**Kick-off: bench-top liquid handler**

A firm that rents laboratory equipment wants an enclosed bench-top liquid handler. Its customers keep a unit for a few weeks, share it among untrained users and send it back by van. We plan 500 units a year.

**Work**
- Two independent pipetting channels and one head of eight probes, over a deck with eight plate positions.
- Plates have the ANSI/SLAS footprint, 127.76 x 85.48 mm. The head's probes and the channels' closest spacing are 9 mm. The channels together must reach every well of 96- and 384-well plates in all eight positions.
- Up to 1,000 µL per stroke, within 1 % at full volume.
- It must use the customer's conductive disposable tips: 95 mm long, 8 mm of that on the probe, with a 5.1 mm collar bore and an internal groove 5.5 mm across, 2.1 mm above the shoulder. It must find the liquid's surface by itself.
- A channel goes from any well it serves to any other, including lift and descent, within 5 s.
- It carries a plate of 0.3 kg between positions.

**Place**
- At most 650 mm wide, 700 mm deep without plugs and 700 mm high. Shelves hang 900 mm above the bench, and the machine must open fully below them.
- Two people lift it: 50 kg at most.
- 230 V mains, 500 W.

**Hard use**
- A push of 30 N on any clear guard must not bring it into contact with the moving parts.
- Opening the enclosure cuts the drives, and nothing may fall.
- A spilled 60 mL trough must not reach mains parts or circuit boards.
- Storage and transport from -20 to 60 °C.
- The rental depot must be able to take out the control boards from outside, with hand tools and without opening the work space.

---

**1. What sizes the machine**

Three cases set the structure: both channels at the front with the head as far forward as it can go, a stop from full speed when someone opens the door, and a user leaning on a pane. I estimate 1.4 kg for each channel, 2.4 kg for the head and 2.4 kg for the member that carries them, so 7.6 kg moves sideways.

**2. Two columns of four plates, under one arm**

Plate positions lie 140 x 95 mm apart. Four columns of two would take 4 x 140 = 560 mm. With a 124 mm waste bin and two 16 mm side walls that makes 716 mm, over the 650 allowed. Two columns of four fit, with the bin at the right.

A portal would need a second rail along the deck's front edge. I choose an arm that is held only at the rear, which leaves the front clear for loading. The price is a moment of about 28 N m at the rear wall (channels 13, head 9, arm 6). Two size 9 rails about 110 mm apart in height turn it into some 260 N, shared by two blocks rated 1.86 kN each. The beam is milled aluminium, 25 x 46 mm. Uprights, cross plate and arm are dowelled, so transport doesn't shift them.

**3. Three carriages on one screw that stands still**

Both channels and the head share two rails on the arm. Three belts side by side would widen it. Instead one fixed 8 mm screw of 12 mm lead runs along it, and each carriage turns its own polymer nut. The carriages can't pass each other. With the channels parked in front, the head reaches only the rear three rows.

For 9 mm spacing the two channels are nearly mirror images about a common plane. Each probe lies 4.5 mm from it, and all the mechanism lies outward.

**4. Force on each axis**

| Axis | Drive gives | Needed |
|---|---|---|
| X, belt, 400 mm/s | 30 N: 0.19 N m on a 6.37 mm radius; the motor has 0.55 N m | 7.6 kg at 3 m/s²: 23 N |
| Y, nut, 300 mm/s | 25 N: 30 mN m x 2.75 on a 12 mm lead, 60 % efficient | head at 4 m/s²: 10 N; plate grip: 6 N |
| Z, screw, 125 mm/s | 50 N: 40 mN m on a 2 mm lead, 40 % efficient | whole head's weight: 24 N |
| Plungers, 30 mm/s | 20 N a channel, 80 N for the head's eight | seal friction, to be measured |

A belt on Z would need a brake. The screw's 2 mm lead gives an efficiency of about 40 %; below 50 % it can't be driven backwards, so it holds the slide when power goes.

**5. Holding a tip without ramming it on**

A plain cone pressed into eight tips would get 50 / 8 = 6 N a tip from the Z drive, both to seal and to hold. I use the tip's groove instead. The probe enters freely, then a sleeve comes down 0.7 mm and wedges an O-ring out into the groove. Picking up eight tips only has to load two ejector springs, about 17 N together. Those springs push the tips off when the ring is released.

A ring asks about 25 N. The channel's squeeze motor gives 60 N; the head's gives 350 N for eight rings, which ask 200 N.

For plates, each channel locks into a parked paddle as into a tip. The leaf-spring jaws pinch with 6 N. A 0.3 kg plate weighs 2.9 N, so two faces need a friction coefficient of 0.25 at rest, and more while the plate accelerates.

**6. Metering by the plunger's diameter**

A piston that carries its seal makes the bore part of the measurement. Here a ground stainless plunger of 4.6 mm runs through a fixed O-ring, so its diameter and travel set the volume, and the bore doesn't. A 64 mm stroke sweeps 16.6 mm² x 64 mm = 1,064 µL, which leaves some air for blowing out. A diameter tolerance of 5 µm is 0.2 % of volume.

The probe is also the electrode that finds the liquid by capacitance. Phenolic laminate holders insulate it and keep reamed seats true.

**7. A shell that gives, and a door that stays over the bench**

A hinged door would swing about 410 mm toward the user. This one slides up grooves that lean back 4°. Two 9 N balancers carry its 18 N. The door pane is 6 mm acrylic; the side windows and the fixed upper pane are 4 mm, the rear window 3 mm. The upper pane is placed by two middle studs and slides on the outer four. From 20 °C to either storage limit, the outer studs see 47 x 10⁻⁶ x 225 mm x 40 K = 0.4 mm of difference; the slots allow 1 mm each way.

Opening the door cuts the drive supply through two contacts. X coasts, and polyurethane buffers take its 0.5 x 7.6 kg x (0.4 m/s)² = 0.6 J.

**8. Mains behind, boards below**

The 48 V, 500 W supply is screwed to the rear cover, in a box shut off from the work space, with a 6 mm rubber dam at its foot. Power board, computer and X board sit on a drawer under the deck. It comes out at the back after two screws. The locators' holes in the deck are blind. Flat cables roll in loops to the arm, along it to each carriage, and down each slide.

**9. Making it at 500 a year**

- Milled aluminium 6061: base rails, deck, arm and carriages. Tooling would not pay, and the bearing seats need cutting anyway.
- Laser-cut and folded aluminium or steel sheet: roof, covers, tray and drawer. Bends keep one inside radius per piece where possible.
- Moulded ABS: side frames, plinth, cap and carriage covers, whose shapes would take several sheet parts each. They need draft and even walls. The side frames' foot holes are drilled afterwards in one jig, since shrinkage scatters them.
- Moulded acetal: 32 deck locators a machine, 16,000 a year.
- Turned or ground stainless: probe parts. Gland, cylinder and nozzle are laser-welded into a cartridge.
- Laser-cut acrylic: panes and light bands.
- Bought: rails, screws, motors, belts, bearings, seals, supply, computer, camera and display.

**10. Assembly and service**

1. Join tray, base rails, feet and plinth; seal the door switch's lead in the deck, then screw the deck on with its locators and uprights.
2. Weld and leak-test the cartridges, then build the slides and carriages.
3. Run head, rear channel and front channel onto the arm. Fit the screw and end plate, then tighten the floating nut housings.
4. Run the arm onto the X rails, add motor and belt, and bolt the gantry between the uprights.
5. Add side frames, door, roof, rear covers and screen. Lay the harness in the rear spine, which opens from outside.
6. Plug in the board drawer and push it home. Calibrate, and check volumes by weighing.

**11. Check against the brief**

- Size: met. 568 mm wide over screen and screw heads, 640 deep from screen to roof cap, 605 high, 812 with the door open.
- Mass: met at 38.6 kg by design; to be weighed.
- Wells and spacing: met. The tightest margins on a 384-well plate are 1.75 mm in X and 0.75 mm in Y.
- 1,000 µL: met, 1,064 swept. The 1 % is to be tested.
- Tip fit, finding the liquid and plate carrying: to be tested.
- Well to well: 2 x 148/125 + 352/300 = 3.5 s plus ramps; to be timed.
- Power: the four drive rails draw 11.3 A x 24 V = 271 W at rated load. Computer, display, camera, lights and fan add 23 W, which leaves ample room for board logic and losses, so 500 W is met.
- 30 N on a guard: to be tested. I estimate that the door bends 2.9 of 8.2 mm, the upper pane 4 of 9.5 and a side window 4 of 5.7. The rear window isn't worked out yet.
- Opening the door: the drives are cut and the Z screws hold. "Nothing may fall" is missed for a gripped plate: at 60 % efficiency the Y screw can be driven backwards, so the jaws' springs may push the channels apart and drop it. Before release, each channel's Y motor needs a brake that closes when its current goes. It must sit outside the motor's pulley, since at 9 mm spacing the two motors' backs are only 3 mm apart. Its room there, a longer motor shaft and a holder that slides with the motor when the belt is set have still to be worked out. A test must then include a plate that is carried at full speed until X meets a buffer, and one that is stopped from full speed in Y, where one brake may close before the other.
- Spill: to be tested. The door switch's lead passes a hole in the deck's front corner, about 300 mm ahead of the boards. Left open, it would let a spill run in under the deck, so silicone sealant round the lead closes it.
- Storage: the upper pane has room to move; the whole machine is to be tested.
- Van: open. Without power X and Y can slide, so the arm and carriages could run against their stops on the road. Before release they need a transport lock, which the model lacks.
- Board removal: met for the power board, computer and X board, from the back. Missed for the six axis boards on the carriages, which can only be reached in the work space. Before release their drivers must move to the drawer, unless the buyer lets the depot change the boards in the work space; only the level meters stay beside the probes, since their faint signal wouldn't survive the long way past the motor leads. Whether the arm's duct and the moving loops, laid out for three flat cables, can take every motor, encoder and sensor lead must be checked first.

The model doesn't have these three changes yet: it lacks the transport lock and the brakes on the channels' Y motors, and it still has the axis boards' drivers on the carriages.

Weak spots that stay open: the head misses the front two positions, X and the head's Y have no brakes, and there is no separate stop button. The buyer must say whether the channels alone may serve those two positions. I still have to work out whether the arm and head come to rest before a hand gets past the opening door; if they don't, both axes need brakes. The risk assessment must show that the door is enough as a stop, or a stop button must be added. A raised tip clears its racked neighbours by only 3.5 mm. At full Z speed the geared motor turns 3,750 x 4.4 = 16,500 rpm, so its life and the polymer nut's need an endurance test.

design.py (build123d, millimetres) builds the pieces and their assembly, and ends with product, the parts list, where each made piece names the folder of its shop programs. Its other words: bodies: what moves as one, the first standing still; joins: how the copies of a body hold; joints: a tree, each at 0 in the pose drawn; stops: copies that meet at the end of a range; couples: gears, screws, belts and cables; springs: their two ends; cables: drawn only; order: each copy with the way it comes from, and how far; show: about six seconds of the product at work; bends: pressed aside as the other moves; yearly: how many are made in a year; spec: the ratings, loads, sizes and flows of such a product; drives: what moves each axis; tools: tool points with their payload. Part 1 of 6:

FILE: design.py
"""Bench-top liquid handler: one arm carries two independent channels and a head of eight probes over a deck of 2 x 4 plates."""

import functools
import math

from build123d import *


# Housing pieces share the origin under the middle of the front edge. The pieces of a pipetting unit have y = 0 in the
# plane at which the two channels meet, with the unit's outside toward -y.

# ---- Threads: pitch, clearance hole, counterbore
PITCH = {1.6: 0.35, 2: 0.4, 2.5: 0.45, 3: 0.5, 4: 0.7, 5: 0.8}
CLEAR = {1.6: 1.8, 2: 2.4, 2.5: 2.9, 3: 3.4, 4: 4.5, 5: 5.5}
COUNTERBORE = {1.6: 3.3, 2: 4.2, 2.5: 5.3, 3: 6, 4: 8, 5: 9.5}
CLINCH = {3: 4.2, 4: 5.4}  # holes for self-clinching nuts and standoffs
PILOT, LEAD_IN = 2.7, 0.3  # the hole for tapping screws 3.5 in ABS; the chamfer of a seat
TIGHT, SLIP = {3: 2.98, 4: 3.98, 6: 5.98}, {3: 3.02, 4: 4.02}  # reamed holes for pins
RUNNING = {3: 3.05, 4: 4.05}
SHUT_OFF = math.tan(math.radians(3.5))  # a cover's open end leans so, where the mould's halves shut on each other
TENSION = 0.6  # the Y and Z motors slide so far each way, to set their belts

# ---- Housing
INNER, OUTER = 250, 266  # half widths over the side frames
FRAME_BOTTOM, FRAME_TOP, FRAME_REAR, FRAME_WALL, FRAME_BEVEL = 6.5, 588, 562, 3, 6
POST, SILL, LINTEL, REAR_POST, REAR_POST_TOP = 53, 57, 551, 527, 416  # the side window's opening
LEAN = 4  # the front leans back above the deck
DECK_Z, DECK_T, DECK_FRONT = 60, 8, 20
REAR, SHEET, PANE = 583, 2, 3  # inside of the rear covers; aluminium sheet; acrylic
FOOT_H, TRAY_T, BAR_T = 6, 2, 12
BAR_X = INNER - BAR_T / 2
ROOF_Z, ROOF_LIP = 585, 12.5

# ---- Guards. A push of 30 N bends the door by 2.9 of the 8.2 to the arm's end, a side window by 4 of the 5.7 to the head's nose
# over the first column of wells, and the upper pane's lower edge by 4 of the 9.5 to the front channel
DOOR_T, GUARD_T, WINDOW_X = 6, 4, INNER + 4
UPPER_PANE_Y, UPPER_PANE_Z, UPPER_PANE_HALF = ROOF_LIP + SHEET, (395, 518), INNER + 5  # in the door's frame; its ends lie on ribs of the side frames
PANE_STUDS, PANE_STRIP_W, STUD_FLANGE = [(90 * k - 225, 512) for k in range(6)], 11, 4.5  # welded behind the roof's lip while it is flat, which leaves no mark
PANE_HOLE, PANE_FLOAT = STUD_FLANGE + 0.5, 1  # the middle two studs place the upper pane; it grows and shrinks in slots on the others


def lean(z):
    return (z - DECK_Z) * math.tan(math.radians(LEAN))


def both(points):
    """The points and their mirror images across the first coordinate."""
    return [(s * u, v) for s in (-1, 1) for u, v in points]


def grid(centre, du, dv):
    return [(centre[0] + i * du / 2, centre[1] + j * dv / 2) for i in (-1, 1) for j in (-1, 1)]


def polar(centre, radius, angle):
    return centre[0] + radius * math.cos(math.radians(angle)), centre[1] + radius * math.sin(math.radians(angle))


def rect(u0, u1, v0, v1, r=0):
    return [(u0, v0, r), (u1, v0, r), (u1, v1, r), (u0, v1, r)]


def around(centre, du, dv, r=0):
    return rect(centre[0] - du / 2, centre[0] + du / 2, centre[1] - dv / 2, centre[1] + dv / 2, r)


def slotted(centre, width, travel, angle=0):
    """The outline of a slot in which a pin of that width moves by travel each way."""
    return [(*polar(polar(centre, i * (travel + width / 2), angle), j * width / 2, angle + 90), width / 2) for i, j in ((-1, -1), (1, -1), (1, 1), (-1, 1))]


FEET_Y, TRAY_SCREWS_Y, DECK_SCREWS_Y = (50, 232, 548), (140, 400), (44, 200, 360, 500)
FRAME_SCREWS, FRAME_CORED = [(58, 22), (530, 22)], 3
ROOF_SCREWS = [(y, 564.5) for y in (150, 300, 440)]
CORNER_SCREW = (573, 570)
PLINTH_SCREWS = both([(60, 28), (180, 28)])
BUTTON = (-220, 41)
USB, USB_SCREWS = (32, 31), [(32, 20), (32, 42)]

# ---- Door, in a frame that leans with the posts
DOOR_TRAVEL, STILE_FRONT, STILE_T, STILE_IN, STILE_OUT, STILE_FOOT, STILE_TOP = 341, 3.5, 8, 224, 258, 0.7, 413.5
STILE_BACK = STILE_FRONT + STILE_T
DOOR_GUIDE, DOOR_GATE = STILE_OUT + 0.4, STILE_OUT + 1.2  # ribs keep the stiles off the gate's edges
DOOR_HALF, DOOR_TOP, HANDLE_Z, HANDLE_L = 238, 401, 24, 134
HANDLE_SCREWS = both([(55, HANDLE_Z)])
CLIP_SCREWS, CLIP_TOP, BALANCER_D = [(245, 11), (245, 21)], 26, 26
BALANCER_Y, BALANCER_STOP, BALANCER_BOSS = 30, CLIP_TOP + DOOR_TRAVEL, 7
BALANCER_EARS = (0, BALANCER_STOP + BALANCER_D + 6)
DOOR_PLACE = Location((0, 0, DECK_Z), (-LEAN, 0, 0))
DOOR_SWITCH, MAGNET_Z = (229, 31), 12  # with the door shut, its magnet is 7 from the switch

# ---- Deck: footprint of ANSI/SLAS 1-2004, wells of ANSI/SLAS 4-2004
PLATE_L, PLATE_W, PLATE_H, WELL_PITCH, PLATE_PLAY = 127.76, 85.48, 14.35, 9, 0.25
SITES = [(-142 + 140 * column, 124 + 95 * row) for column in range(2) for row in range(4)]
TROUGH_SITE, PEDESTAL_SITE, PLATE_SITE = SITES[0], SITES[3], SITES[4]
SEAT, LOCATOR_H, LOCATOR_FIN, LOCATOR_ARCH, LOCATOR_PEG, LOCATOR_SCREW = 3.5, 18, 3, 11, (3, 3), (9, 9)
LOCATORS = [Location((x + i * (PLATE_L / 2 + PLATE_PLAY), y + j * (PLATE_W / 2 + PLATE_PLAY), DECK_Z), (0, 0, turn))
            for x, y in SITES for i, j, turn in ((-1, -1, 0), (1, -1, 90), (1, 1, 180), (-1, 1, 270))]
TROUGH_X, HOLDER_H, PEDESTAL_H = [22.6 * k for k in range(-2, 3)], 26, 58
WASTE_X, WASTE_T, WASTE_TOP, PARK_TOP, PARK_Z, PARK_Y = 78, 12, 138, 126, 112, (329, 353)
PADDLE_REACH, PADDLE_T, PADDLE_ARM, PADDLE_HALF = 17, 4, 6, 4.8  # the jaw stands outside the socket, so that the channels can grip in the first and last row
SOCKET_TOP = 29  # the socket's stem keeps the paddle's arm 1 under the Z belt at the top of the stroke
# A jaw is a leaf of 2.6 N/mm. The pinch of 6 N for a plate of 0.3 kg is set by Y's travel, and bends it by 2.3 at 380 MPa;
# in a crash it takes a set at 17 N, before the probe does
LEAF_T, LEAF_HALF, LEAF_ROOT, JAW_HALF, JAW_BOTTOM, PADS, LEAF_SCREWS = 0.3, 12, -7, 20, -35, both([(15, -30)]), both([(8, -3.4)])
PARKED = [(WASTE_X + 7.5, y) for y in PARK_Y]
WASTE_SCREWS = [(WASTE_X + WASTE_T / 2, y) for y in (100, 220, 340)]
WASTE_POST, POST_DEPTH, WASTE_NOSE_SCREW = (WASTE_X + WASTE_T / 2, 291), 11, (390, 105)  # the probes touch the post to check their zero
BIN = [(92, 35, 14), (216, 35, 14), (216, 315, 14), (152, 315, 14), (92, 225, 14)]
BIN_FLOOR, BIN_FOOT = DECK_Z - 2, 6.3  # the bin's foot stands in a recess of the deck

# ---- Roof cap and spine
CAMERA = (-72, 266)
CAP_FRONT, CAP_REAR, CAP_HALF, SPINE_HALF, BAND_T, BAND_W, GUIDE_T, GUIDE_REAR, CAP_TOP = 78, 604, 122, 82, 8, 16, 10, 570, 604.5
SPINE_BOTTOM = 155


def cap_half(y):
    return CAP_HALF + (SPINE_HALF - CAP_HALF) * (y - CAP_FRONT) / (CAP_REAR - CAP_FRONT)


def cap_plan(rear, r=14):
    return [(CAMERA[0] + s * cap_half(y), y, r) for s, y in ((-1, CAP_FRONT), (1, CAP_FRONT), (1, rear), (-1, rear))]


CAP_SCREWS = [(CAMERA[0] + s * (cap_half(y) - BAND_W / 2), y) for s in (-1, 1) for y in (110, 330, 540)]
PANE_Z = (407, 559)
SPINE_SCREWS = [[(CAMERA[0] + s * (SPINE_HALF - BAND_W / 2), z) for s in (-1, 1)] for z in (*PANE_Z, 206)]
PANE_SCREWS = [both([(185, z)]) for z in PANE_Z]
LINTEL_SCREWS = both([(205, 575)])
COVER_SCREWS = both([(BAR_X, z) for z in (30, 90, 240, 375)])
SHELF_SCREWS = [(x, 388) for x in (-200, 40, 200)]
SUPPLY, INLET, FAN, NETWORK = (53, 126), (205, 105), (-205, 105), (-100, 90)  # in the rear cover

# ---- Screen
SCREEN, SCREEN_W, SCREEN_H, SCREEN_FRONT, SCREEN_SPLIT, SCREEN_BACK = (177, 473), 247, 177, -30, -20, -8
DISPLAY, DISPLAY_W, DISPLAY_H = (177, 480), 192, 120
SCREEN_SCREWS = grid(SCREEN, 226, 156)
BRACKET_T, BRACKET_Z = 4, (480, 530)
BRACKET_SCREWS = [(lean(z) + 30, z) for z in BRACKET_Z]
BRACKET_BOLTS = [(y, ROOF_SCREWS[0][1]) for y in (90, 134)]  # through the side frame into the roof, which takes a push on the screen
SCREEN_MOUNTS = [(SCREEN[0] + s * 37.5, z) for s in (-1, 1) for z in BRACKET_Z]
SCREEN_LEAD, PLUG_WAY = (lean(505) + 30, 505), 15  # passes a USB-C plug, 12.35 x 6.5

# ---- Profile rails of size 9
RAIL_PITCH, RAIL_W, RAIL_H, BLOCK_H, BLOCK_L, BLOCK_HOLES = 20, 9, 6.5, 10, 28.9, (10, 15)
RAIL_EDGE = 1  # the height of the shoulder or pins that a rail is set against

# ---- X axis
X_RANGE = (-216, 83)  # 1.75 past the first column of a 384-well plate, and over the bin
UPRIGHT_FRONT, UPRIGHT_TOP, BOX_TOP = 522, 397, 216
CROSS_FACE, CROSS_T, CROSS_BOTTOM, CROSS_TOP = 566, 16, 195, 344
CROSS_FRONT, CROSS_Y = CROSS_FACE - RAIL_EDGE, CROSS_FACE + 6  # the lower rail lies in a groove; the upper rail, and the threads in the plate's edges
X_RAIL_Z, X_RAIL_START, X_RAIL_L, X_RAIL_FIRST = 236, -228, 465, 7
UPRIGHT_SCREWS, CROSS_SCREWS = both([(BAR_X, y) for y in (530, 552)]), [(CROSS_Y, z) for z in (215, 270, 325)]
UPRIGHT_DOWELS, CROSS_DOWELS = both([(BAR_X, y) for y in (541, 577)]), [(CROSS_Y, z) for z in (228, 312)]
GANTRY_BOLT_Y = 567  # a bolt through tray, base rail and deck holds each upright's heel down against the arm's moment
BOX_SCREWS = both([(BAR_X, 80), (BAR_X, 195)])
LID_Z, LID_SCREWS, SENSOR_LEAD = CROSS_BOTTOM - SHEET, [(x, CROSS_Y) for x in (-20, 100)], (-94, 535)
X_MOTOR, X_BELT_C, X_TEETH, X_BELT_Z, MOUNT_T = (-150, 550.4), 376, 20, 208.5, 6
X_IDLER = (X_MOTOR[0] + X_BELT_C, X_MOTOR[1])
MOTOR_MOUNT_SCREWS, IDLER_MOUNT_SCREWS = [(-180, CROSS_Y), (-120, CROSS_Y)], [(208, CROSS_Y), (228, CROSS_Y)]
CARRIAGE_FRONT, CARRIAGE_BACK, CARRIAGE_RIGHT, TAB = 548, CROSS_FACE - BLOCK_H, 151, (100, 125)
LOWER_BLOCKS_X, UPPER_BLOCKS_X = (107.5, 136.5), (74.5, 136.5)
CLAMP_SCREWS, BRIDGE_SCREWS = [(sum(TAB) / 2, X_BELT_Z + s * 5.5) for s in (-1, 1)], [(x, 359) for x in (90, 102)]
CARRIAGE_RIB = CROSS_FRONT - 1  # between the rails the carriage is this deep, against the arm's droop
LUG, LUG_TOP = (118, 141), 390  # carries the moving end of the X loop
LUG_SCREWS = [(x, (CARRIAGE_FRONT + CARRIAGE_BACK) / 2) for x in (123, 136)]
# The arm coasts when the door cuts its drive, and meets a buffer end on. The left one sits on a lug of the motor mount, between the belt's runs,
# and takes the carriage's tab; the right one sits on the upright, and enters a notch in the carriage's edge
BUFFER_D, BUFFER_L, BUFFER_THREAD, BUFFER_STUD = 10, 10, 4, 6
LEFT_BUFFER, RIGHT_BUFFER = (X_MOTOR[1], 203), ((CARRIAGE_FRONT + CARRIAGE_RIB) / 2, 290)
STOP_FACE, STOP_SIZE, NOTCH_X, NOTCH_H = TAB[0] + X_RANGE[0] - BUFFER_L, (10, 9), INNER - BAR_T - BUFFER_L - X_RANGE[1], 22
STOP_LUG = around((STOP_FACE - STOP_SIZE[0] / 2, LEFT_BUFFER[0]), *STOP_SIZE, 1)
X_HOME = (-109, CARRIAGE_FRONT - 7)  # the sensor sees the carriage's tab 2.5 off, over its last 7 of travel

# ---- Arm and Y axes
ARM_FACE, ARM_W, ARM_BOTTOM, ARM_TOP, ARM_FRONT = 115, 25, 318, 364, 44
Y_RAILS_Z, Y_RAIL_START, Y_RAIL_L, Y_RAIL_FIRST = (329, 353), 44.5, 502, 11
ARM_SCREWS = [(ARM_FACE + ARM_W / 2, z) for z in (326, 352)]
ARM_DOWELS = [(135.5, z) for z in (322, 360)]
DUCT_SCREWS = [(y, 331) for y in (66, 296, 506)]
Y_SCREW, Y_SCREW_D, Y_LEAD = (102, 301), 8, 12
CHANNELS_Y, HEAD_Y = 97, 547
Y_RANGE, HEAD_Y_RANGE = (-10, 342), (-352.5, 0)  # the channels serve all four rows, to row A of a 384-well plate; parked in front, they leave the head the rear three
Y_BLOCKS_V = (25, 21)  # lower and upper block, outward from the unit's plane; the lower stays off the end plate while the buffer gives
SADDLE_SCREWS, SADDLE_DOWELS = [(95, 327), (95, 355)], [(96, 320.5), (96, 361.5)]
# A nut housing floats 0.2 each way on four screws from the Z plate's back. They are tightened on the arm, with the nut run to the screw's rear end
HOUSING_SCREWS, CAP_SINK = grid(Y_SCREW, 19, 23), 3.2
HOUSING_SEAT, HUB_JOURNAL = 20.99, 12.01  # press fits for two bearings 6801 of clearance C3
SMALL_TEETH, NUT_TEETH, BELT_PITCH, Y_BELT_V = 16, 44, 2, 26.5
CHANNEL_BELT, HEAD_BELT = (73, 42.05, -74), (65, 33.83, -3)  # teeth, centre distance, direction
PLATE_SCREW = (137, 238)

# ---- Layers of a pipetting unit, outward from its plane
PLATE_IN, PLATE_OUT, HOUSING_OUT, WEB_IN, WEB_OUT, FRONT_IN, FRONT_OUT, COVER_OUT, COVER_WALL = 1, 6, 16, 20.5, 24, 24.5, 26.5, 31.5, 2

# ---- Z axes
PROBE_X, PROBE_V = 20.5, WELL_PITCH / 2
PROBE = (PROBE_X, -PROBE_V)
Z_RAIL_X, Z_LEAD, Z_BELT_C, END_T, Z_TOP = 75, 2, 64, 10, 535
BEARING_SEAT = 8.99  # for bearings F684
Z_RANGE, HEAD_Z_RANGE = (-51, 97), (-128, 20)  # fully up, a tip of 95 ends at 165, over the rims of its racked neighbours at 161.5
Z_FOOT, HEAD_FOOT = 259, 323  # the tops of the foot plates
Z_RAIL, HEAD_RAIL = (252, 280, 10), (HEAD_FOOT, 212, 6)  # start, length, first hole
Z_SCREW = (50, -16.5)
Z_MOTOR = polar(Z_SCREW, Z_BELT_C, 177.3)
Z_MOTOR_D, MOUNT_SINK, MOUNT_TAIL, TAIL_SCREWS = 16, 4, 7.6, (13, 21)  # the motor's mount slides in a groove of its end plate
SLIDE_Z, SLIDE_H, SLIDE_BLOCKS = Z_FOOT - Z_RANGE[0], Z_TOP - Z_FOOT + Z_RANGE[0] - Z_RANGE[1], (16, 96)
FOOT_FRONT_SCREWS_X, TOP_FRONT_SCREW_X = (4, 25), 62
# Each end plate stands on two dowels, with two screws between them; a slide is tightened on its blocks with its nut at the fixed bearings
FOOT_FIXING, END_FIXING = ((34, 66), (41.5, 58.5)), ((57.5, 82), (64, 75.5))  # x of the dowels and the screws: a channel's foot, and the others
COVER_MOUNTS, APRON_SCREW = [(75, 420), (75, 523)], (28, 300)
BOARD_W, BOARD_L, BOARD_T, BOARD_HOLES, STANDOFF = 26, 150, 1.6, (-37, 37), 12
AXIS_PLUGS, PLUG_X = {"brushless": -51, "stepper": 21, "squeeze": 51}, -9  # these sockets' mouths face the board's outer edge; the bus comes in and out at its ends
LEFT_BOARD, RIGHT_BOARD = (-9, 420), (105, 455)

# ---- A slide's stack, upward from its underside
# The stroke sweeps 1,064 uL: 1,000 of liquid, 12 that the air stretches under it, and the rest to blow out
EJECTOR_Z, EJECTOR_T, EJECT, YOKE_Z, HOLDER_Z, HOLDER_TOP, RETAINER_T, CARRIER_T, STROKE, SQUEEZE, LEDGE_T = 4, 1.5, 5, 13.5, 18, 30, 2, 7, 64, 0.7, 4
GLAND_PROUD, TAG_T, TAG_L = 0.2, 0.3, 7  # a gland stands so far above its holder, so that the retainer clamps it alone; solder tags
RETAINER_TOP = GLAND_PROUD + RETAINER_T
LEDGE_Z = HOLDER_TOP + RETAINER_TOP + CARRIER_T + STROKE + 2  # the motor's screw heads end the stroke
P_SCREW, P_LEAD, P_NUT, Q_SCREW, GUIDE_PIN, EJECTOR_PIN = (32, -10.8), 1, 8, (PROBE_X, -15.3), (39.5, -10.8), (33, -PROBE_V)
GUIDE_FIT, GUIDE_L, GUIDE_IN = 2.97, 85, 12  # a guide pin of 3 is pressed into its holder
YOKE_PINS, PRONG_T = [(PROBE_X + s * 7.5, -10.5) for s in (-1, 1)], 2.5
HOLDER_SCREWS, HOLDER_STEP = [(x, (HOLDER_Z + HOLDER_TOP) / 2) for x in (9, 34)], 0.5  # a holder lies in a step of its slide
RETAINER_SPAN, RETAINER_HALF, SCREW_SINK = 7, 9.7, 2.7  # its screws M2 are tightened to 0.06 N m
TIP_SENSOR, SENSOR_GAP, SENSOR_L = (8.3, -PROBE_V), 1.5, 25  # it sees the ejector that a tip has pushed up

DISC_Z, HEAD_DISC_Z = 155, 232
# The nose's lip is a cone of 45 degrees. As it comes down to 0.2 above the disc, it wedges the ring out into the tip's groove, 5.5 across.
# Disc, cone and groove then leave 0.76 for a cord stretched to 0.93: a squeeze of 18 %, with 25 N on the nose at 70 Shore A.
# The ring also presses on the groove's upper flank, which draws the tip up against the disc's step.
SHOULDER, DISC_H, RING, RING_ROOM, NOSE_LIP, NOSE_FLANGE, NOZZLE_FLANGE, TIP_RIM, TIP_L, TIP_GROOVE = 2.2, 4, 1, 0.9, 3.3, 10.5, 14, 8, 95, 5.5
STEM, DISC_THREAD, RELIEF, AIR_BORE, COUPLER_D, DISC_FLATS, FLATS_H = 3, 2.5, 1, 1.2, 5, 3.5, 1.7
CYLINDER, SQUEEZE_TUBE, EJECTOR_TUBE = (6, 0.6), (7, 0.4), (8.5, 0.6)  # outside diameter, wall
CYLINDER_SEAT = CYLINDER[0] + 0.02  # reamed, for the ground tube
COLLAR_D, COLLAR_FLANGES, COLLAR_SEAT = 8.2, (1.5, 1.2), 0.8
# A channel's ejector tube runs on the squeeze tube in two insulating bushes, and is the level meter's driven guard
EJECTOR_BUSH, BUSH_FLANGE = (SQUEEZE_TUBE[0] + 0.05, 7.88, 10), 0.5  # bore, seat, length

# ---- A channel's lower guide. With it the three tubes share a grip's moment: the pinch of 6 N moves the coupler by 0.6,
# and Y's rated 25 N at the pads puts 110 MPa into the tubes, 110 N on the guide and 80 N on the holder's seat
PROBE_GUIDE_BORE, PROBE_GUIDE_GAP, PROBE_GUIDE_T, NECK_HALF, NECK_H, PROBE_GUIDE_SCREWS = EJECTOR_TUBE[0] + 0.06, 6.2, 3.5, 6.5, 13, both([(5, -10.8)])

# ---- Metering: a ground plunger runs through a fixed seal, so its diameter alone sets the volume.
# It is guided by a bush over the seal and by a PTFE ring on its nose, which runs in the broached and burnished bore; steel touches no steel
PLUNGER_D, PLUNGER_Z, PLUNGER_THREAD, PLUNGER_TAPPED, PLUNGER_NOSE = 4.6, 17.5, 2.5, 7, (3.8, 1.5)
CYLINDER_BORE, RIDER, RIDER_Z = CYLINDER[0] - 2 * CYLINDER[1], (3.8, 4.77, 3), 3  # the ring's bore, diameter and length
AIR_TUBE, SPIGOT_H = (4.7, 1.7), 3  # it fills a channel's cylinder from the nozzle's spigot to the plunger
# The greased O-ring is wedged between the plunger, the gland's cone of 45 degrees and the bush, so it can't shuttle:
# a squeeze of 14 % on all three sides, in a room that it fills to 83 %
SEAL, SEAL_WEDGE, SEAL_ROOM, SEAL_BUSH = (4.5, 1.2), 1.75, 7, (PLUNGER_D + 0.03, 5.6, 0.8)  # the bush's bore, neck and flange
GLAND_D, GLAND_H, GLAND_SEAT, GLAND_FLATS, GLAND_KEY = 8.2, 4.2, 1.3, 7.2, 1.3  # two flats key it in its holder
GLAND_SINK = GLAND_H - GLAND_PROUD
# A cartridge is welded in a fixture that holds the gland's underside to the nozzle's shoulder within 0.02; the gland's bore is this much deeper, to let it.
# With the block's floor and the levelled noses, the head's rings differ by 0.05 at most: a squeeze of 15 to 21 %
WELD_SETTING = 0.2

# ---- Head
HEAD_SLIDE_Z, HEAD_MID, HEAD_FRONT = 302, -28.5, -72
HEAD_PROBES = [(PROBE_X, HEAD_MID + WELL_PITCH * (k - 3.5)) for k in range(8)]
HEAD_WEB, HEAD_WEB_T, HEAD_HALF, HEAD_BLOCKS, HEAD_LEDGE_T = 42, 6, 37.5, (466.5, 499.5), 6
HEAD_HOLDER_Z, HEAD_HOLDER_TOP, STRIPPER_T, STRIPPER_SEAT = 20, 40, 3.5, 1.5
HEAD_Z_SCREW, HEAD_P_SCREW, HEAD_P_LEAD, HEAD_P_NUT, HEAD_Q_SCREW, HEAD_Q_NUT = (61, -40), (28, HEAD_MID), 2, 10, (8.5, HEAD_MID), 8
HEAD_Z_MOTOR = polar(HEAD_Z_SCREW, Z_BELT_C, 0)
HEAD_GUIDE_PINS, HEAD_EJECTOR_PINS = [(33, HEAD_MID + s * 21) for s in (-1, 1)], [(33, HEAD_MID + s * 32) for s in (-1, 1)]
HEAD_YOKE_PINS, HEAD_TIP_SENSOR = [(HEAD_Q_SCREW[0], HEAD_MID + s * 20) for s in (-1, 1)], (9, HEAD_MID + 32)
HEAD_HOLDER_SCREWS = [(HEAD_MID + s * 11, (HEAD_HOLDER_Z + HEAD_HOLDER_TOP) / 2) for s in (-1, 1)]
HEAD_LEDGE_Z = HEAD_HOLDER_TOP + RETAINER_TOP + CARRIER_T + STROKE + 2.5
HEAD_LEDGE_SCREWS = [(HEAD_MID + s * 27, HEAD_LEDGE_Z + HEAD_LEDGE_T / 2) for s in (-1, 1)]
HEAD_WEB_SCREWS = [(-20, z) for z in (481, 494, 507)]
GUSSET_SCREWS = [(64, 290), (78, 268)]
HEAD_FRONT_SCREWS, HEAD_TOP_SCREWS = grid((67, 341), 26, 18), [(56, Z_TOP + END_T / 2), (80, Z_TOP + END_T / 2)]
NOSE_SCREWS, HEAD_COVER_SCREWS = [(9, z) for z in (335, 402, 469)], [(52, 366), (68, 505)]
NOSE_BOARD, NOSE_WAY, HEAD_LEFT, HEAD_BUMPER = (HEAD_FRONT + 18, 405), -56, -4, (36, 392)

# ---- Electronics in the base
POWER_BOARD, POWER_SIZE, COMPUTER, COMPUTER_HOLES, X_BOARD = (110, 470), (150, 100), (-90, 400), (92, 64), (-190, 470)
POWER_PLUGS = {"48 V": 59, "head": 42, "rear": 23, "front": 4, "X": -15, "lights": -34, "fan": -46, "door": 56, "computer": -10}  # along the edges
BUS_PLUGS, COMPUTER_SOCKETS = ("X", "front", "rear", "head"), (-36, -16, 4, 24)
POWER_HOLES = (POWER_SIZE[0] - 10, POWER_SIZE[1] - 10)
BASE_STANDOFFS = [*grid(POWER_BOARD, *POWER_HOLES), *grid(COMPUTER, *COMPUTER_HOLES), *[(X_BOARD[0], X_BOARD[1] + s) for s in BOARD_HOLES]]
DRAWER_X, DRAWER_FRONT, DRAWER_MOUTH = (-220, 195), 355, 47  # the boards come out at the back on a drawer
DRAWER_SCREWS = [(x, DECK_Z - DECK_T / 2) for x in (-180, 120)]

# ---- Cable ways
DECK_SLOT, FEED_HOLE, DOOR_LEAD = rect(-152, -60, 533, 557, 8), (162, 545), (DOOR_SWITCH[0], DOOR_SWITCH[1] + 30)
SPINE_IN, SPINE_OUT, SPINE_LANE, BUS_LANES, ROOF_LANES = (-81, 180), (-22, 385), 594.5, (-90, -86, -82), (-77, -72.5, -68)
ROOF_LEAD, ROOF_CLIPS_X, SCREEN_PLUG_X, NOSE_LEADS, EARTH_Z = (500, 573), (45, 125, 205), 277.5, 492, 150
SPINE_IN_L, SPINE_OUT_L, SLOT_W, SHELF_Z, LOOP_CLAMP, DECK_EARTH = 36, 28, 18, 368, (-58, 569.5), (228, 530)  # the grommets pass a Micro-Fit plug, 13 x 11, beside the other leads
COUPLINGS, COUPLING_SIZE = [(-16 - 17 * k, 310) for k in range(3)], (14, 26, 11)  # in the spine, where each flexing bus cable unplugs
ARM_CLAMP, CLAMP_BASE, RIBBON_T = (133, LOOP_CLAMP[1]), 4, 1.2


def rail_screws(start, length, first):
    """Where a rail is screwed down: in every second hole."""
    return [start + s for s in range(first, length - 4, 2 * RAIL_PITCH)]


def on_locators(spot):
    return [tuple((place * Pos(*spot)).position)[:2] for place in LOCATORS]


def y_motor(belt):
    return polar(Y_SCREW, belt[1], belt[2])


def y_motor_screws(belt):
    return [polar(y_motor(belt), 11, belt[2] + turn) for turn in (0, 120, 240)]


def rail_pins(start, length, first):
    return [(Z_RAIL_X + RAIL_W / 2 + 1.5, z) for z in (start + RAIL_PITCH, start + length - RAIL_PITCH)]


def end_fixing(fixing, top):
    """The dowels and the screws of the end plate whose top is at that height."""
    return [[(x, top - END_T / 2) for x in row] for row in fixing]


def board_holes(centre):
    return [(centre[0], centre[1] + s) for s in BOARD_HOLES]


# ======================================================================================================== Features
# A feature lies along an axis, "x", "y" or "z". Its outline is given in the other two coordinates, in their order.

CUT = Mode.SUBTRACT


def point(axis, level, p):
    return Vector({"x": (level, p[0], p[1]), "y": (p[0], level, p[1]), "z": (p[0], p[1], level)}[axis])


def along(axis, sign=1):
    return point(axis, math.copysign(1, sign), (0, 0))


def outline(corners, axis, level, inset=0):
    """A closed wire through corners (u, v) or (u, v, radius), with its sides moved in by inset: one size, or one for each side."""
    n, pts = len(corners), [Vector(c[0], c[1]) for c in corners]
    insets = inset if isinstance(inset, list) else [inset] * n
    turn = math.copysign(1, sum(pts[k - 1].cross(pts[k]).Z for k in range(n)))
    ways = [(pts[(k + 1) % n] - pts[k]).normalized() for k in range(n)]
    runs = []
    for k, corner in enumerate(corners):
        a, b = ways[k - 1], ways[k]
        bend = a.cross(b).Z
        p = pts[k] + (b * insets[k - 1] - a * insets[k]) * (turn / bend)
        if len(corner) < 3 or not corner[2]:
            runs.append([p])
            continue
        r = max(corner[2] - math.copysign(1, bend * turn) * (insets[k - 1] + insets[k]) / 2, 0.4)
        half = math.acos(a.dot(b)) / 2
        runs.append([p - a * r * math.tan(half), p + (b - a).normalized() * r * (1 / math.cos(half) - 1), p + b * r * math.tan(half)])
    runs = [[point(axis, level, (p.X, p.Y)) for p in run] for run in runs]
    edges = []
    for run, following in zip(runs, runs[1:] + runs[:1]):
        if len(run) == 3:
            edges.append(Edge.make_three_point_arc(*run))
        if (following[0] - run[-1]).length > 1e-6:
            edges.append(Edge.make_line(run[-1], following[0]))
    return Wire(edges)


def slab(corners, axis, a, b, inset=0):
    return Solid.extrude(Face(outline(corners, axis, a, inset)), along(axis) * (b - a))


def skin(corners, axis, levels):
    """A drafted or bevelled body: the outline at each (level, inset), joined by ruled faces."""
    return Solid.make_loft([outline(corners, axis, level, inset) for level, inset in levels], ruled=True)


def creases(body):
    """The edges at which two faces meet at an angle."""
    sides = {}
    for face in body.faces():
        for edge in face.edges():
            sides.setdefault(edge, []).append(face.normal_at(edge @ 0.5))
    return [edge for edge, normals in sides.items() if normals[0].get_angle(normals[-1]) > 15]


def eased(room, axis, mouth, wall):
    """The room in a moulding, with its corners rounded by half the wall, save those at the level of its mouth."""
    room = room.solid()
    return room.fillet(wall / 2, [edge for edge in creases(room) if abs(along(axis).dot(edge @ 0.5) - mouth) > 0.01])


def corners_at(part, axis, level):
    """The creases that lie at one level, such as the roots of ribs and bosses on a floor."""
    return [edge for edge in creases(part) if all(abs(along(axis).dot(edge @ share) - level) < 0.01 for share in (0, 0.5, 1))]


def prism(corners, axis, a, b, mode=Mode.ADD, inset=0):
    add(slab(corners, axis, a, b, inset), mode=mode)


def block(x0, x1, y0, y1, z0, z1, mode=Mode.ADD):
    prism(rect(x0, x1, y0, y1), "z", z0, z1, mode)


def rods(axis, face, points, d, depth, end_d=None):
    planes = [Plane(point(axis, face, p), z_dir=along(axis, depth)) for p in points]
    return [Solid.make_cone(d / 2, end_d / 2, abs(depth), p) if end_d else Solid.make_cylinder(d / 2, abs(depth), p) for p in planes]


def pins(axis, face, points, d, depth, end_d=None):
    add(rods(axis, face, points, d, depth, end_d))


def holes(axis, face, points, d, depth):
    """Holes from a face; the sign of depth is their direction."""
    add(rods(axis, face, points, d, depth), mode=CUT)


def tapped(axis, face, points, m, depth):
    """Blind threads, drilled three pitches deeper."""
    holes(axis, face, points, m, depth)
    holes(axis, face, points, m - PITCH[m], depth + math.copysign(3 * PITCH[m], depth))


def countersunk(axis, face, points, m, depth):
    """Clearance holes for ISO 10642 heads."""
    holes(axis, face, points, CLEAR[m], depth)
    add(rods(axis, face, points, 2.24 * m, math.copysign((2.24 * m - CLEAR[m]) / 2, depth), CLEAR[m]), mode=CUT)


def counterbored(axis, face, points, m, depth, sink):
    holes(axis, face, points, CLEAR[m], depth)
    holes(axis, face, points, COUNTERBORE[m], math.copysign(sink, depth))


def reamed(axis, face, points, d, depth):
    """Reamed holes with a lead-in at the mouth."""
    holes(axis, face, points, d, depth)
    add(rods(axis, face, points, d + 2 * LEAD_IN, math.copysign(LEAD_IN, depth), d), mode=CUT)


def drill_point(axis, floor, points, d, sign):
    add([Solid.make_cone(d / 2, 0, 0.3 * d, Plane(point(axis, floor, p), z_dir=along(axis, sign))) for p in points], mode=CUT)


def blind_seat(axis, face, points, d, depth):
    """A blind reamed hole for a dowel."""
    reamed(axis, face, points, d, depth)
    drill_point(axis, face + depth, points, round(d - 0.2, 1), depth)


def seat(axis, face, points, d, depth):
    """A reamed or bored hole through the piece, with a lead-in at both ends."""
    reamed(axis, face, points, d, depth)
    reamed(axis, face + depth, points, d, -depth)


def strip(path, t, r):
    """The section of folded sheet: path runs along one face, the metal lies to its left; r is the inside radius, or a corner's third size."""
    pts = [Vector(p[0], p[1]) for p in path]
    ways = [(b - a).normalized() for a, b in zip(pts, pts[1:])]
    near, far = [], []
    for k, p in enumerate(pts):
        a, b = ways[max(k - 1, 0)], ways[min(k, len(ways) - 1)]
        q = p + Vector(-a.Y - b.Y, a.X + b.X) * (t / (1 + a.dot(b)))
        inside = path[k][2] if len(path[k]) > 2 else r
        radii = (0, 0) if k in (0, len(ways)) else (inside + t, inside) if a.cross(b).Z > 0 else (inside, inside + t)
        near.append((p.X, p.Y, radii[0]))
        far.append((q.X, q.Y, radii[1]))
    return near + far[::-1]


def turned(profile):
    """Revolves a profile of (diameter, z) about z."""
    revolve(Face(Wire.make_polygon([(d / 2, 0, z) for d, z in profile])), Axis.Z)


def hexagon(flats):
    return [polar((0, 0), flats / math.sqrt(3), 60 * k) for k in range(6)]


ORIGIN = [(0, 0)]


# ======================================================================================================== Base and deck

TRAY_Z, DECK_UNDER = FOOT_H + TRAY_T, DECK_Z - DECK_T
BAR_FRONT, BOARD_TOP = DECK_FRONT + 5, TRAY_Z + SHEET + STANDOFF + BOARD_T
DAM = (2 * (INNER - BAR_T), 3, 6)  # a rubber strip behind the box panel keeps spills from the deck's cable ways


def make_base_tray():
    with BuildPart() as tray:
        flange = INNER - BAR_T - 1
        prism(strip([(DECK_FRONT, DECK_UNDER - 0.5), (DECK_FRONT, FOOT_H), (REAR, FOOT_H)], TRAY_T, TRAY_T), "x", -flange, flange)
        block(-INNER, INNER, BAR_FRONT, REAR, FOOT_H, TRAY_Z)
        holes("z", FOOT_H, both([(BAR_X, y) for y in (*FEET_Y, *TRAY_SCREWS_Y, GANTRY_BOLT_Y)]), CLEAR[4], TRAY_T)
        holes("y", DECK_FRONT, PLINTH_SCREWS, 4.2, TRAY_T)
        prism(rect(BUTTON[0] - 11, BUTTON[0] + 11, BUTTON[1] - 11, DECK_Z, 3), "y", DECK_FRONT, DECK_FRONT + TRAY_T, CUT)
        for k in range(8):  # air for the boards
            prism(around((-70 + 20 * k, 300), 5, 70, 2.5), "z", FOOT_H, TRAY_Z, CUT)
    return tray.part


def make_board_drawer():
    back = REAR + 2 * SHEET
    with BuildPart() as drawer:
        prism(strip([(DRAWER_FRONT, TRAY_Z), (back, TRAY_Z), (back, DECK_Z + 3)], SHEET, SHEET), "x", *DRAWER_X)
        holes("z", TRAY_Z, BASE_STANDOFFS, CLINCH[3], SHEET)
        holes("y", back, DRAWER_SCREWS, CLEAR[4], -SHEET)
    return drawer.part


def make_base_rail():
    with BuildPart() as rail:
        block(-BAR_T / 2, BAR_T / 2, BAR_FRONT, REAR, TRAY_Z, DECK_UNDER)
        tapped("z", TRAY_Z, [(0, y) for y in FEET_Y + TRAY_SCREWS_Y], 4, 10)
        tapped("z", DECK_UNDER, [(0, y) for y in DECK_SCREWS_Y], 4, -10)
        holes("z", TRAY_Z, [(0, GANTRY_BOLT_Y)], CLEAR[4], DECK_UNDER - TRAY_Z)
        tapped("y", REAR, [(0, COVER_SCREWS[0][1])], 4, -8)
        holes("x", -BAR_T / 2, FRAME_SCREWS, 4, BAR_T)
        holes("x", -BAR_T / 2, USB_SCREWS, CLEAR[3], BAR_T)
        prism(around((BAR_FRONT, USB[1]), 40, 11, 5.5), "x", -BAR_T / 2, BAR_T / 2, CUT)  # open to the end, so that the socket's leads slip in
    return rail.part


DOOR_SWITCH_SCREWS = [(DOOR_SWITCH[0], DOOR_SWITCH[1] + s) for s in (8, 18)]


def make_deck():
    with BuildPart() as deck:
        block(-INNER, INNER, DECK_FRONT, REAR, DECK_UNDER, DECK_Z)
        countersunk("z", DECK_Z, both([(BAR_X, y) for y in DECK_SCREWS_Y]), 4, -DECK_T)
        countersunk("z", DECK_UNDER, UPRIGHT_SCREWS + WASTE_SCREWS, 4, DECK_T)
        holes("z", DECK_Z, both([(BAR_X, GANTRY_BOLT_Y)]), CLEAR[4], -DECK_T)
        reamed("z", DECK_Z, UPRIGHT_DOWELS, TIGHT[4], -DECK_T)
        tapped("z", DECK_Z, on_locators(LOCATOR_SCREW), 3, -5.3)  # blind, so that a spill can't reach the boards
        holes("z", DECK_Z, on_locators(LOCATOR_PEG), 3.1, -3.5)
        holes("z", DECK_Z, DOOR_SWITCH_SCREWS, 3, -DECK_T)
        prism(BIN, "z", BIN_FLOOR, DECK_Z, CUT, BIN_FOOT - 0.6)
        tapped("y", REAR, DRAWER_SCREWS, 4, -10)
        prism(DECK_SLOT, "z", DECK_UNDER, DECK_Z, CUT)
        holes("z", DECK_Z, [DECK_EARTH], 4, -DECK_T)  # M4, on a bare patch
        holes("z", DECK_Z, [FEED_HOLE], 18, -DECK_T)
        holes("z", DECK_Z, [DOOR_LEAD], 5.5, -DECK_T)
    return deck.part


PLINTH_WALL = 2.5


def plinth_body(wall):
    """The plinth's outside, or with a wall the room in it: the lower front edge is rounded like the side frames."""
    side = [(wall, DECK_Z + 1), (wall, FRAME_BOTTOM + wall + 0.4, 17 - wall), (DECK_FRONT, FRAME_BOTTOM + wall + 0.05), (DECK_FRONT, DECK_Z + 1)]
    return slab(side, "x", -INNER, INNER) & skin(rect(-INNER + 0.3, INNER - 0.3, -10, DECK_Z), "y", [(DECK_FRONT, wall), (-1, wall + 0.3)])


def make_plinth():
    with BuildPart() as plinth:
        add(plinth_body(0))
        add(eased(plinth_body(PLINTH_WALL), "y", DECK_FRONT, PLINTH_WALL), mode=CUT)
        pins("y", DECK_FRONT, PLINTH_SCREWS, 6.4, 1 - DECK_FRONT, 7)
        fillet(corners_at(plinth.part, "y", PLINTH_WALL), PLINTH_WALL / 4)
        holes("y", DECK_FRONT, PLINTH_SCREWS, PILOT, PLINTH_WALL - DECK_FRONT)
        holes("y", 0, [BUTTON], 16.2, PLINTH_WALL)
    return plinth.part


def locator_fins():
    t, reach = LOCATOR_FIN, 20
    corner = [(-t, -t), (reach, -t), (reach, 0), (0, 0), (0, reach), (-t, reach)]
    return skin(corner, "z", [(0, 0), (LOCATOR_H - 4, [0.3, 6, 0.15, 0.15, 6, 0.3]), (LOCATOR_H, [0.4, 8, 1.4, 1.4, 8, 0.4])])


def locator_arches():
    """The core's plug in each arch. It widens past the fin toward its foot, so that the cavity shuts on a slope."""
    arch = [(5, 0), (12, 0), (10.5, LOCATOR_ARCH), (6, LOCATOR_ARCH)]
    proud = LOCATOR_ARCH * SHUT_OFF
    across = [(-LOCATOR_FIN - proud, 0), (proud, 0), (0, LOCATOR_ARCH), (-LOCATOR_FIN, LOCATOR_ARCH)]
    return [slab(arch, through, -4, 1) & slab(across, beside, 4, 13) for through, beside in ("xy", "yx")]


def make_locator():
    """One corner of a plate position. The labware stands on the pad; the fins lead it in."""
    with BuildPart() as locator:
        add(locator_fins())
        add(skin([(-1, -1), (4.5, -1), (4.5, 1.5), (14.5, 1.5), (14.5, 14.5, 4), (1.5, 14.5), (1.5, 4.5), (-1, 4.5)], "z", [(0, 0), (SEAT, 0.1)]))
        add(locator_arches(), mode=CUT)
        pins("z", 0, [LOCATOR_PEG], 3, -2.8)
        countersunk("z", SEAT, [LOCATOR_SCREW], 3, -SEAT)
    return locator.part


def make_waste_block():
    """The wall beside the bin; each gripping paddle is parked on its peg in a pocket, with its jaw in a slot."""
    middles, floor = [y + s * (PADDLE_REACH + 1.2) for y, s in zip(PARK_Y, (-1, 1))], PARK_Z + JAW_BOTTOM - 5
    slots = [c for y in middles for c in ((y - 4.2, PARK_TOP), (y - 4.2, floor, 4.2), (y + 4.2, floor, 4.2), (y + 4.2, PARK_TOP))]
    side = [(70, DECK_Z), (70, WASTE_TOP, 4), (301, WASTE_TOP, 4), (301, PARK_TOP, 4), *slots, (385, PARK_TOP, 6), (398, 117, 6), (398, 99, 4), (381, 95, 4), (381, DECK_Z)]
    with BuildPart() as wall:
        prism(side, "x", WASTE_X, WASTE_X + WASTE_T)
        block(PARKED[0][0] - PADDLE_HALF - 0.3, WASTE_X + WASTE_T, *middles, PARK_Z, PARK_TOP, CUT)
        tapped("z", DECK_Z, WASTE_SCREWS, 4, 10)
        blind_seat("z", WASTE_TOP, [WASTE_POST], TIGHT[6], -POST_DEPTH - 1)
        holes("x", WASTE_X, [WASTE_NOSE_SCREW], 3, WASTE_T)
        holes("z", PARK_Z, PARKED, 4.2, -5)
        add(rods("z", PARK_Z, PARKED, 5.4, -0.6, 4.2), mode=CUT)
        drill_point("z", PARK_Z - 5, PARKED, 4.2, -1)
    return wall.part


def make_paddle():
    """Two paddles pinch a plate. Each carries its leaf on the inside of a lip, whose lower edge is the leaf's root."""
    with BuildPart() as paddle:
        prism(rect(-LEAF_HALF, LEAF_HALF, LEAF_ROOT, PADDLE_ARM, 1), "y", -PADDLE_REACH - PADDLE_T, -PADDLE_REACH)
        block(-PADDLE_HALF, PADDLE_HALF, -PADDLE_REACH, PADDLE_HALF, 0, PADDLE_ARM)
        reamed("z", PADDLE_ARM, ORIGIN, TIGHT[6], -PADDLE_ARM)
        holes("y", -PADDLE_REACH, LEAF_SCREWS, 3, -PADDLE_T)
    return paddle.part


def make_paddle_leaf():
    right = [(LEAF_HALF, -0.2, 1), (LEAF_HALF, JAW_BOTTOM + 12, 3), (JAW_HALF, JAW_BOTTOM + 10, 3), (JAW_HALF, JAW_BOTTOM, 2)]
    with BuildPart() as leaf:
        prism(right + [(-c[0], *c[1:]) for c in right[::-1]], "y", -PADDLE_REACH, LEAF_T - PADDLE_REACH)
        holes("y", -PADDLE_REACH, LEAF_SCREWS, 3.2, LEAF_T)
    return leaf.part


SOCKET_BORE, SOCKET_PILOT, SOCKET_MOUTH, SOCKET_DISC = COUPLER_D + 0.1, 4.2, 0.8, SOCKET_TOP - TIP_RIM
SOCKET_STEP, SOCKET_GROOVE = SOCKET_DISC + SHOULDER, (SOCKET_DISC + 3.9, SOCKET_DISC + 5.1)

def make_paddle_socket():
    """A channel locks into its groove as into a tip's. It is pressed into the paddle, and ends in the peg that parks it."""
    (low, high), end, stem, d = SOCKET_GROOVE, SOCKET_DISC - 0.5, 7, 8.4
    with BuildPart() as socket:
        turned([(0, -3), (3.2, -3), (4, -2.6), (4, 0), (5.6, 0), (6, 0.5), (6, PADDLE_ARM), (stem, PADDLE_ARM), (stem, SOCKET_DISC - 6), (d, SOCKET_DISC - 4), (d, SOCKET_TOP),
                (SOCKET_BORE + 2 * SOCKET_MOUTH, SOCKET_TOP), (SOCKET_BORE, SOCKET_TOP - SOCKET_MOUTH), (SOCKET_BORE, high), (TIP_GROOVE, high), (TIP_GROOVE, low), (SOCKET_BORE, low),
                (SOCKET_BORE, SOCKET_STEP), (SOCKET_PILOT, SOCKET_STEP), (SOCKET_PILOT, end), (0, end - 0.3 * SOCKET_PILOT)])
    return socket.part


BIN_WALL = 2.5


def bin_room():
    return skin(BIN, "z", [(WASTE_TOP, BIN_WALL), (DECK_Z + BIN_WALL + 3, BIN_WALL + 2.6), (BIN_FLOOR + BIN_WALL, BIN_WALL + BIN_FOOT)])


def make_waste_bin():
    y = BIN[0][1]
    grip = [(y + 1, WASTE_TOP), (y - 11, WASTE_TOP), (y - 10.6, WASTE_TOP - 14), (y - 8.6, WASTE_TOP - 14), (y - 8.2, WASTE_TOP - BIN_WALL, 1), (y + 1, WASTE_TOP - BIN_WALL)]
    with BuildPart() as tub:
        add(skin(BIN, "z", [(WASTE_TOP, 0), (DECK_Z + 4.5, 2.6), (DECK_Z + 0.5, BIN_FOOT - 0.1), (BIN_FLOOR, BIN_FOOT)]))
        add(slab(grip, "x", 100, 210) & slab([(116, WASTE_TOP + 1), (192, WASTE_TOP + 1), (191, WASTE_TOP - 14.5, 5), (117, WASTE_TOP - 14.5, 5)], "y", 0, y + 2))
        add(bin_room(), mode=CUT)
    return tub.part


def make_trough_holder():
    half = PLATE_L / 2
    with BuildPart() as holder:
        prism(strip([(half, 0), (half, HOLDER_H), (-half, HOLDER_H), (-half, 0)], SHEET, SHEET), "y", -PLATE_W / 2, PLATE_W / 2)
        for x in TROUGH_X:
            prism(around((x, 0), 17.5, 76.5, 2), "z", HOLDER_H - SHEET, HOLDER_H, CUT)
    return holder.part


PEDESTAL = around((0, 0), PLATE_L, PLATE_W, 4)
RACK_SEAT, RACK_PLAY, RACK_LEDGE, PEDESTAL_WALL = 7, 0.3, 2, 2.5


def pedestal_room():
    ledge = PEDESTAL_H - RACK_SEAT
    rim = skin(PEDESTAL, "z", [(PEDESTAL_H, -RACK_PLAY - 1), (PEDESTAL_H - 1.5, -RACK_PLAY - 0.1), (ledge, -RACK_PLAY)])
    well = skin(PEDESTAL, "z", [(ledge, RACK_LEDGE), (PEDESTAL_WALL, PEDESTAL_WALL)])
    return rim.fillet(RACK_PLAY, corners_at(rim, "z", ledge)) + eased(well, "z", ledge, PEDESTAL_WALL)  # the ledge's corner stays clear of the rack's edge


PEDESTAL_RIM, RIVET, RIVET_AT, RIVET_FACE = RACK_PLAY + 2.7, (2, 2.6), (-43, 38), -PLATE_W / 2 - 0.43


def pedestal_body():
    under = PEDESTAL_H - RACK_SEAT - 2
    body = skin(PEDESTAL, "z", [(PEDESTAL_H, -PEDESTAL_RIM), (under, 0.2 - PEDESTAL_RIM), (under - 2, -0.5), (0, 0)])
    return body.fillet(PEDESTAL_WALL / 2, corners_at(body, "z", under - 2))


def make_tip_pedestal():
    """Its foot is an ANSI/SLAS 1 footprint, and so is the rack that stands on the flat ledge in its rim. The rack drawn is for tips of 50 and 300 uL;
    one for 1000 uL stands 20 higher on the same ledge, with its tips 0.5 above the floor."""
    with BuildPart() as pedestal:
        add(pedestal_body())
        add(pedestal_room(), mode=CUT)
        holes("y", RIVET_FACE, [RIVET_AT], RIVET[0] + 0.1, RIVET[1] + 1)
    return pedestal.part


# ======================================================================================================== Enclosure

# The side frame's outline, and how wide each side is bevelled, in parts of FRAME_BEVEL
FRAME = [(0, FRAME_BOTTOM, 17), (131, FRAME_BOTTOM), (137, 15), (201, 15), (207, FRAME_BOTTOM), (FRAME_REAR, FRAME_BOTTOM), (FRAME_REAR, REAR_POST_TOP),
         (REAR_POST, REAR_POST_TOP, 12), (REAR_POST, SILL, 9), (POST + lean(SILL), SILL, 9), (POST + lean(LINTEL), LINTEL, 12), (FRAME_REAR, LINTEL),
         (FRAME_REAR, FRAME_TOP), (lean(FRAME_TOP), FRAME_TOP, 28), (0, DECK_Z)]
BEVELS = [0.4, 0.4, 0.4, 0.4, 0.4, 0.1, 0.6, 1.1, 1.1, 1.1, 1.1, 0.1, 0.8, 1, 1]
WINDOW = [(POST - 6 + lean(SILL - 6), SILL - 6, 14), (REAR - PANE - 0.5, SILL - 6), (REAR - PANE - 0.5, LINTEL + 6), (POST - 6 + lean(LINTEL + 6), LINTEL + 6, 16)]
BALANCER_SCREWS = [tuple((DOOR_PLACE * Pos(0, BALANCER_Y, z)).position)[1:] for z in BALANCER_EARS]
BALANCER_SEAT, RIB_END = OUTER - FRAME_WALL - BALANCER_BOSS, 0.6


def leaning(front, back, z0, z1, r=0):
    """A strip parallel to the posts."""
    return [(lean(z0) + front, z0, r), (lean(z0) + back, z0, r), (lean(z1) + back, z1, r), (lean(z1) + front, z1, r)]


def frame_body(side, wall):
    """A side frame's outside, or with a wall the room in it."""
    knee, top = OUTER - FRAME_BEVEL - 0.4 * wall, OUTER - wall
    return skin(FRAME, "x", [(side * INNER, wall), (side * knee, wall + 0.2), (side * top, [wall + 0.3 + (top - knee) * w for w in BEVELS])])


def frame_notches(side):
    """The window's rebate, the gate through which the door rises, and the way in for the upper pane's end."""
    return [skin(WINDOW, "x", [(side * INNER, -0.5), (side * (WINDOW_X + GUARD_T), -0.2)]),
            skin(leaning(-8, STILE_BACK + 0.6, 562, 600), "x", [(side * INNER, -0.2), (side * DOOR_GATE, 0.2)]),
            skin(leaning(0, UPPER_PANE_Y + GUARD_T + 0.5, 563, 599), "x", [(side * INNER, -0.2), (side * (UPPER_PANE_HALF + 0.7), 0)])]


def frame_moulding(side):
    """A side frame as it leaves the mould: the holes for its two foot screws are only cored."""
    floor = side * (OUTER - FRAME_WALL + 0.5)
    deep = side * (OUTER - INNER - FRAME_WALL + 0.5)
    with BuildPart() as frame:
        add(frame_body(side, 0))
        add(eased(frame_body(side, FRAME_WALL), "x", side * INNER, FRAME_WALL), mode=CUT)
        add(skin(leaning(STILE_BACK + 0.35, STILE_BACK + 2.5, DECK_Z + 2, 556, RIB_END), "x", [(floor, 0), (side * (INNER + 4), 0.15)]))  # the door's track
        add(skin(leaning(STILE_BACK - 2.6, STILE_BACK - 1.2, DECK_Z + 2, 556, RIB_END), "x", [(floor, 0), (side * DOOR_GUIDE, 0.1)]))
        rib = UPPER_PANE_Y + GUARD_T
        add(skin(leaning(rib + 0.1, rib + 2.4, DECK_Z + UPPER_PANE_Z[0] - 2, 560, RIB_END), "x", [(floor, 0), (side * (INNER + 0.5), 0.15)]))  # backs the upper pane
        pins("x", side * INNER, FRAME_SCREWS, 8.2, deep, 8.8)
        pins("x", side * INNER, ROOF_SCREWS, 6.2, deep, 6.7)
        pins("x", side * BALANCER_SEAT, BALANCER_SCREWS, 6.4, side * (BALANCER_BOSS + 0.5), 6.7)
        if side > 0:
            pins("x", INNER + 3, BRACKET_SCREWS, 6.4, deep - 3, 6.8)
            pins("x", INNER, BRACKET_BOLTS, 8.2, deep, 8.8)
        fillet(corners_at(frame.part, "x", side * (OUTER - FRAME_WALL)), FRAME_WALL / 4)
        holes("x", side * BALANCER_SEAT, BALANCER_SCREWS, PILOT, side * BALANCER_BOSS)
        add(frame_notches(side), mode=CUT)
        holes("x", side * OUTER, FRAME_SCREWS, FRAME_CORED, -side * (OUTER - INNER))
        holes("x", side * INNER, ROOF_SCREWS, PILOT, side * (OUTER - INNER - FRAME_WALL))
        if side < 0:
            add(skin(around(USB, 22, 31, 2), "x", [(-OUTER + FRAME_WALL, 0), (-OUTER, -2.5)]), mode=CUT)
        else:
            holes("x", OUTER, BRACKET_SCREWS, PILOT, INNER - OUTER)
            holes("x", OUTER, BRACKET_BOLTS, CLEAR[4], INNER - OUTER)
            holes("x", OUTER, [SCREEN_LEAD], PLUG_WAY, -FRAME_WALL)
    return frame.part


def make_side_frame(side):
    """The foot screws' holes are drilled in one jig, since the moulding's shrinkage scatters by more than their play."""
    with BuildPart() as frame:
        add(frame_moulding(side))
        countersunk("x", side * OUTER, FRAME_SCREWS, 4, -side * (OUTER - INNER))
    return frame.part


def make_side_window():
    with BuildPart() as pane:
        prism(WINDOW, "x", -GUARD_T / 2, GUARD_T / 2)
    return pane.part


def make_door_stile(side):
    edge = [(STILE_OUT, STILE_FOOT), (STILE_OUT, STILE_TOP - 10), (STILE_OUT - 1.5, STILE_TOP, 2), (STILE_IN + 7, STILE_TOP, 7), (STILE_IN, STILE_TOP - 34, 30), (STILE_IN, STILE_FOOT)]
    with BuildPart() as stile:
        prism([(side * c[0], *c[1:]) for c in edge], "y", STILE_FRONT, STILE_BACK)
        rebate = [(STILE_IN - 8, -5), (DOOR_HALF + 0.3, -5), (DOOR_HALF + 0.3, DOOR_TOP + 1, 4), (STILE_IN - 8, DOOR_TOP + 1)]
        prism([(side * c[0], *c[1:]) for c in rebate], "y", STILE_BACK - DOOR_T, STILE_BACK, CUT)
        tapped("y", STILE_BACK, [(side * x, z) for x, z in CLIP_SCREWS], 3, -4.5)
    return stile.part


def make_door_pane():
    with BuildPart() as pane:
        prism(rect(-DOOR_HALF, DOOR_HALF, STILE_FOOT + 1, DOOR_TOP, 4), "y", STILE_BACK - DOOR_T, STILE_BACK)
        holes("y", STILE_BACK, HANDLE_SCREWS, CLEAR[3], -DOOR_T)
    return pane.part


def make_door_handle():
    back, half, post = STILE_BACK - DOOR_T, HANDLE_L / 2, HANDLE_SCREWS[1][0]
    right = [(half, back - 16, 3.5), (half, back - 8, 3.5), (post + 4, back - 8, 3), (post + 4, back), (post - 4, back), (post - 4, back - 8, 3)]
    with BuildPart() as handle:
        prism(right + [(-c[0], *c[1:]) for c in right[::-1]], "z", HANDLE_Z - 5, HANDLE_Z + 5)
        tapped("y", back, HANDLE_SCREWS, 3, -8)
    return handle.part


def make_upper_pane():
    with BuildPart() as pane:
        prism(rect(-UPPER_PANE_HALF, UPPER_PANE_HALF, *UPPER_PANE_Z, 1), "y", UPPER_PANE_Y, UPPER_PANE_Y + GUARD_T)
        holes("y", UPPER_PANE_Y, PANE_STUDS[2:-2], PANE_HOLE, GUARD_T)
        for stud in PANE_STUDS[:2] + PANE_STUDS[-2:]:
            prism(slotted(stud, PANE_HOLE, PANE_FLOAT), "y", UPPER_PANE_Y, UPPER_PANE_Y + GUARD_T, CUT)
    return pane.part


def make_pane_strip():
    """Clamps the upper pane against the roof's lip."""
    with BuildPart() as bar:
        prism(around((0, PANE_STUDS[0][1]), 2 * PANE_STUDS[-1][0] + 20, PANE_STRIP_W, 2), "y", 0, SHEET)
        holes("y", 0, PANE_STUDS, CLEAR[3], SHEET)
    return bar.part


ROOF_UNDER = ROOF_Z - SHEET
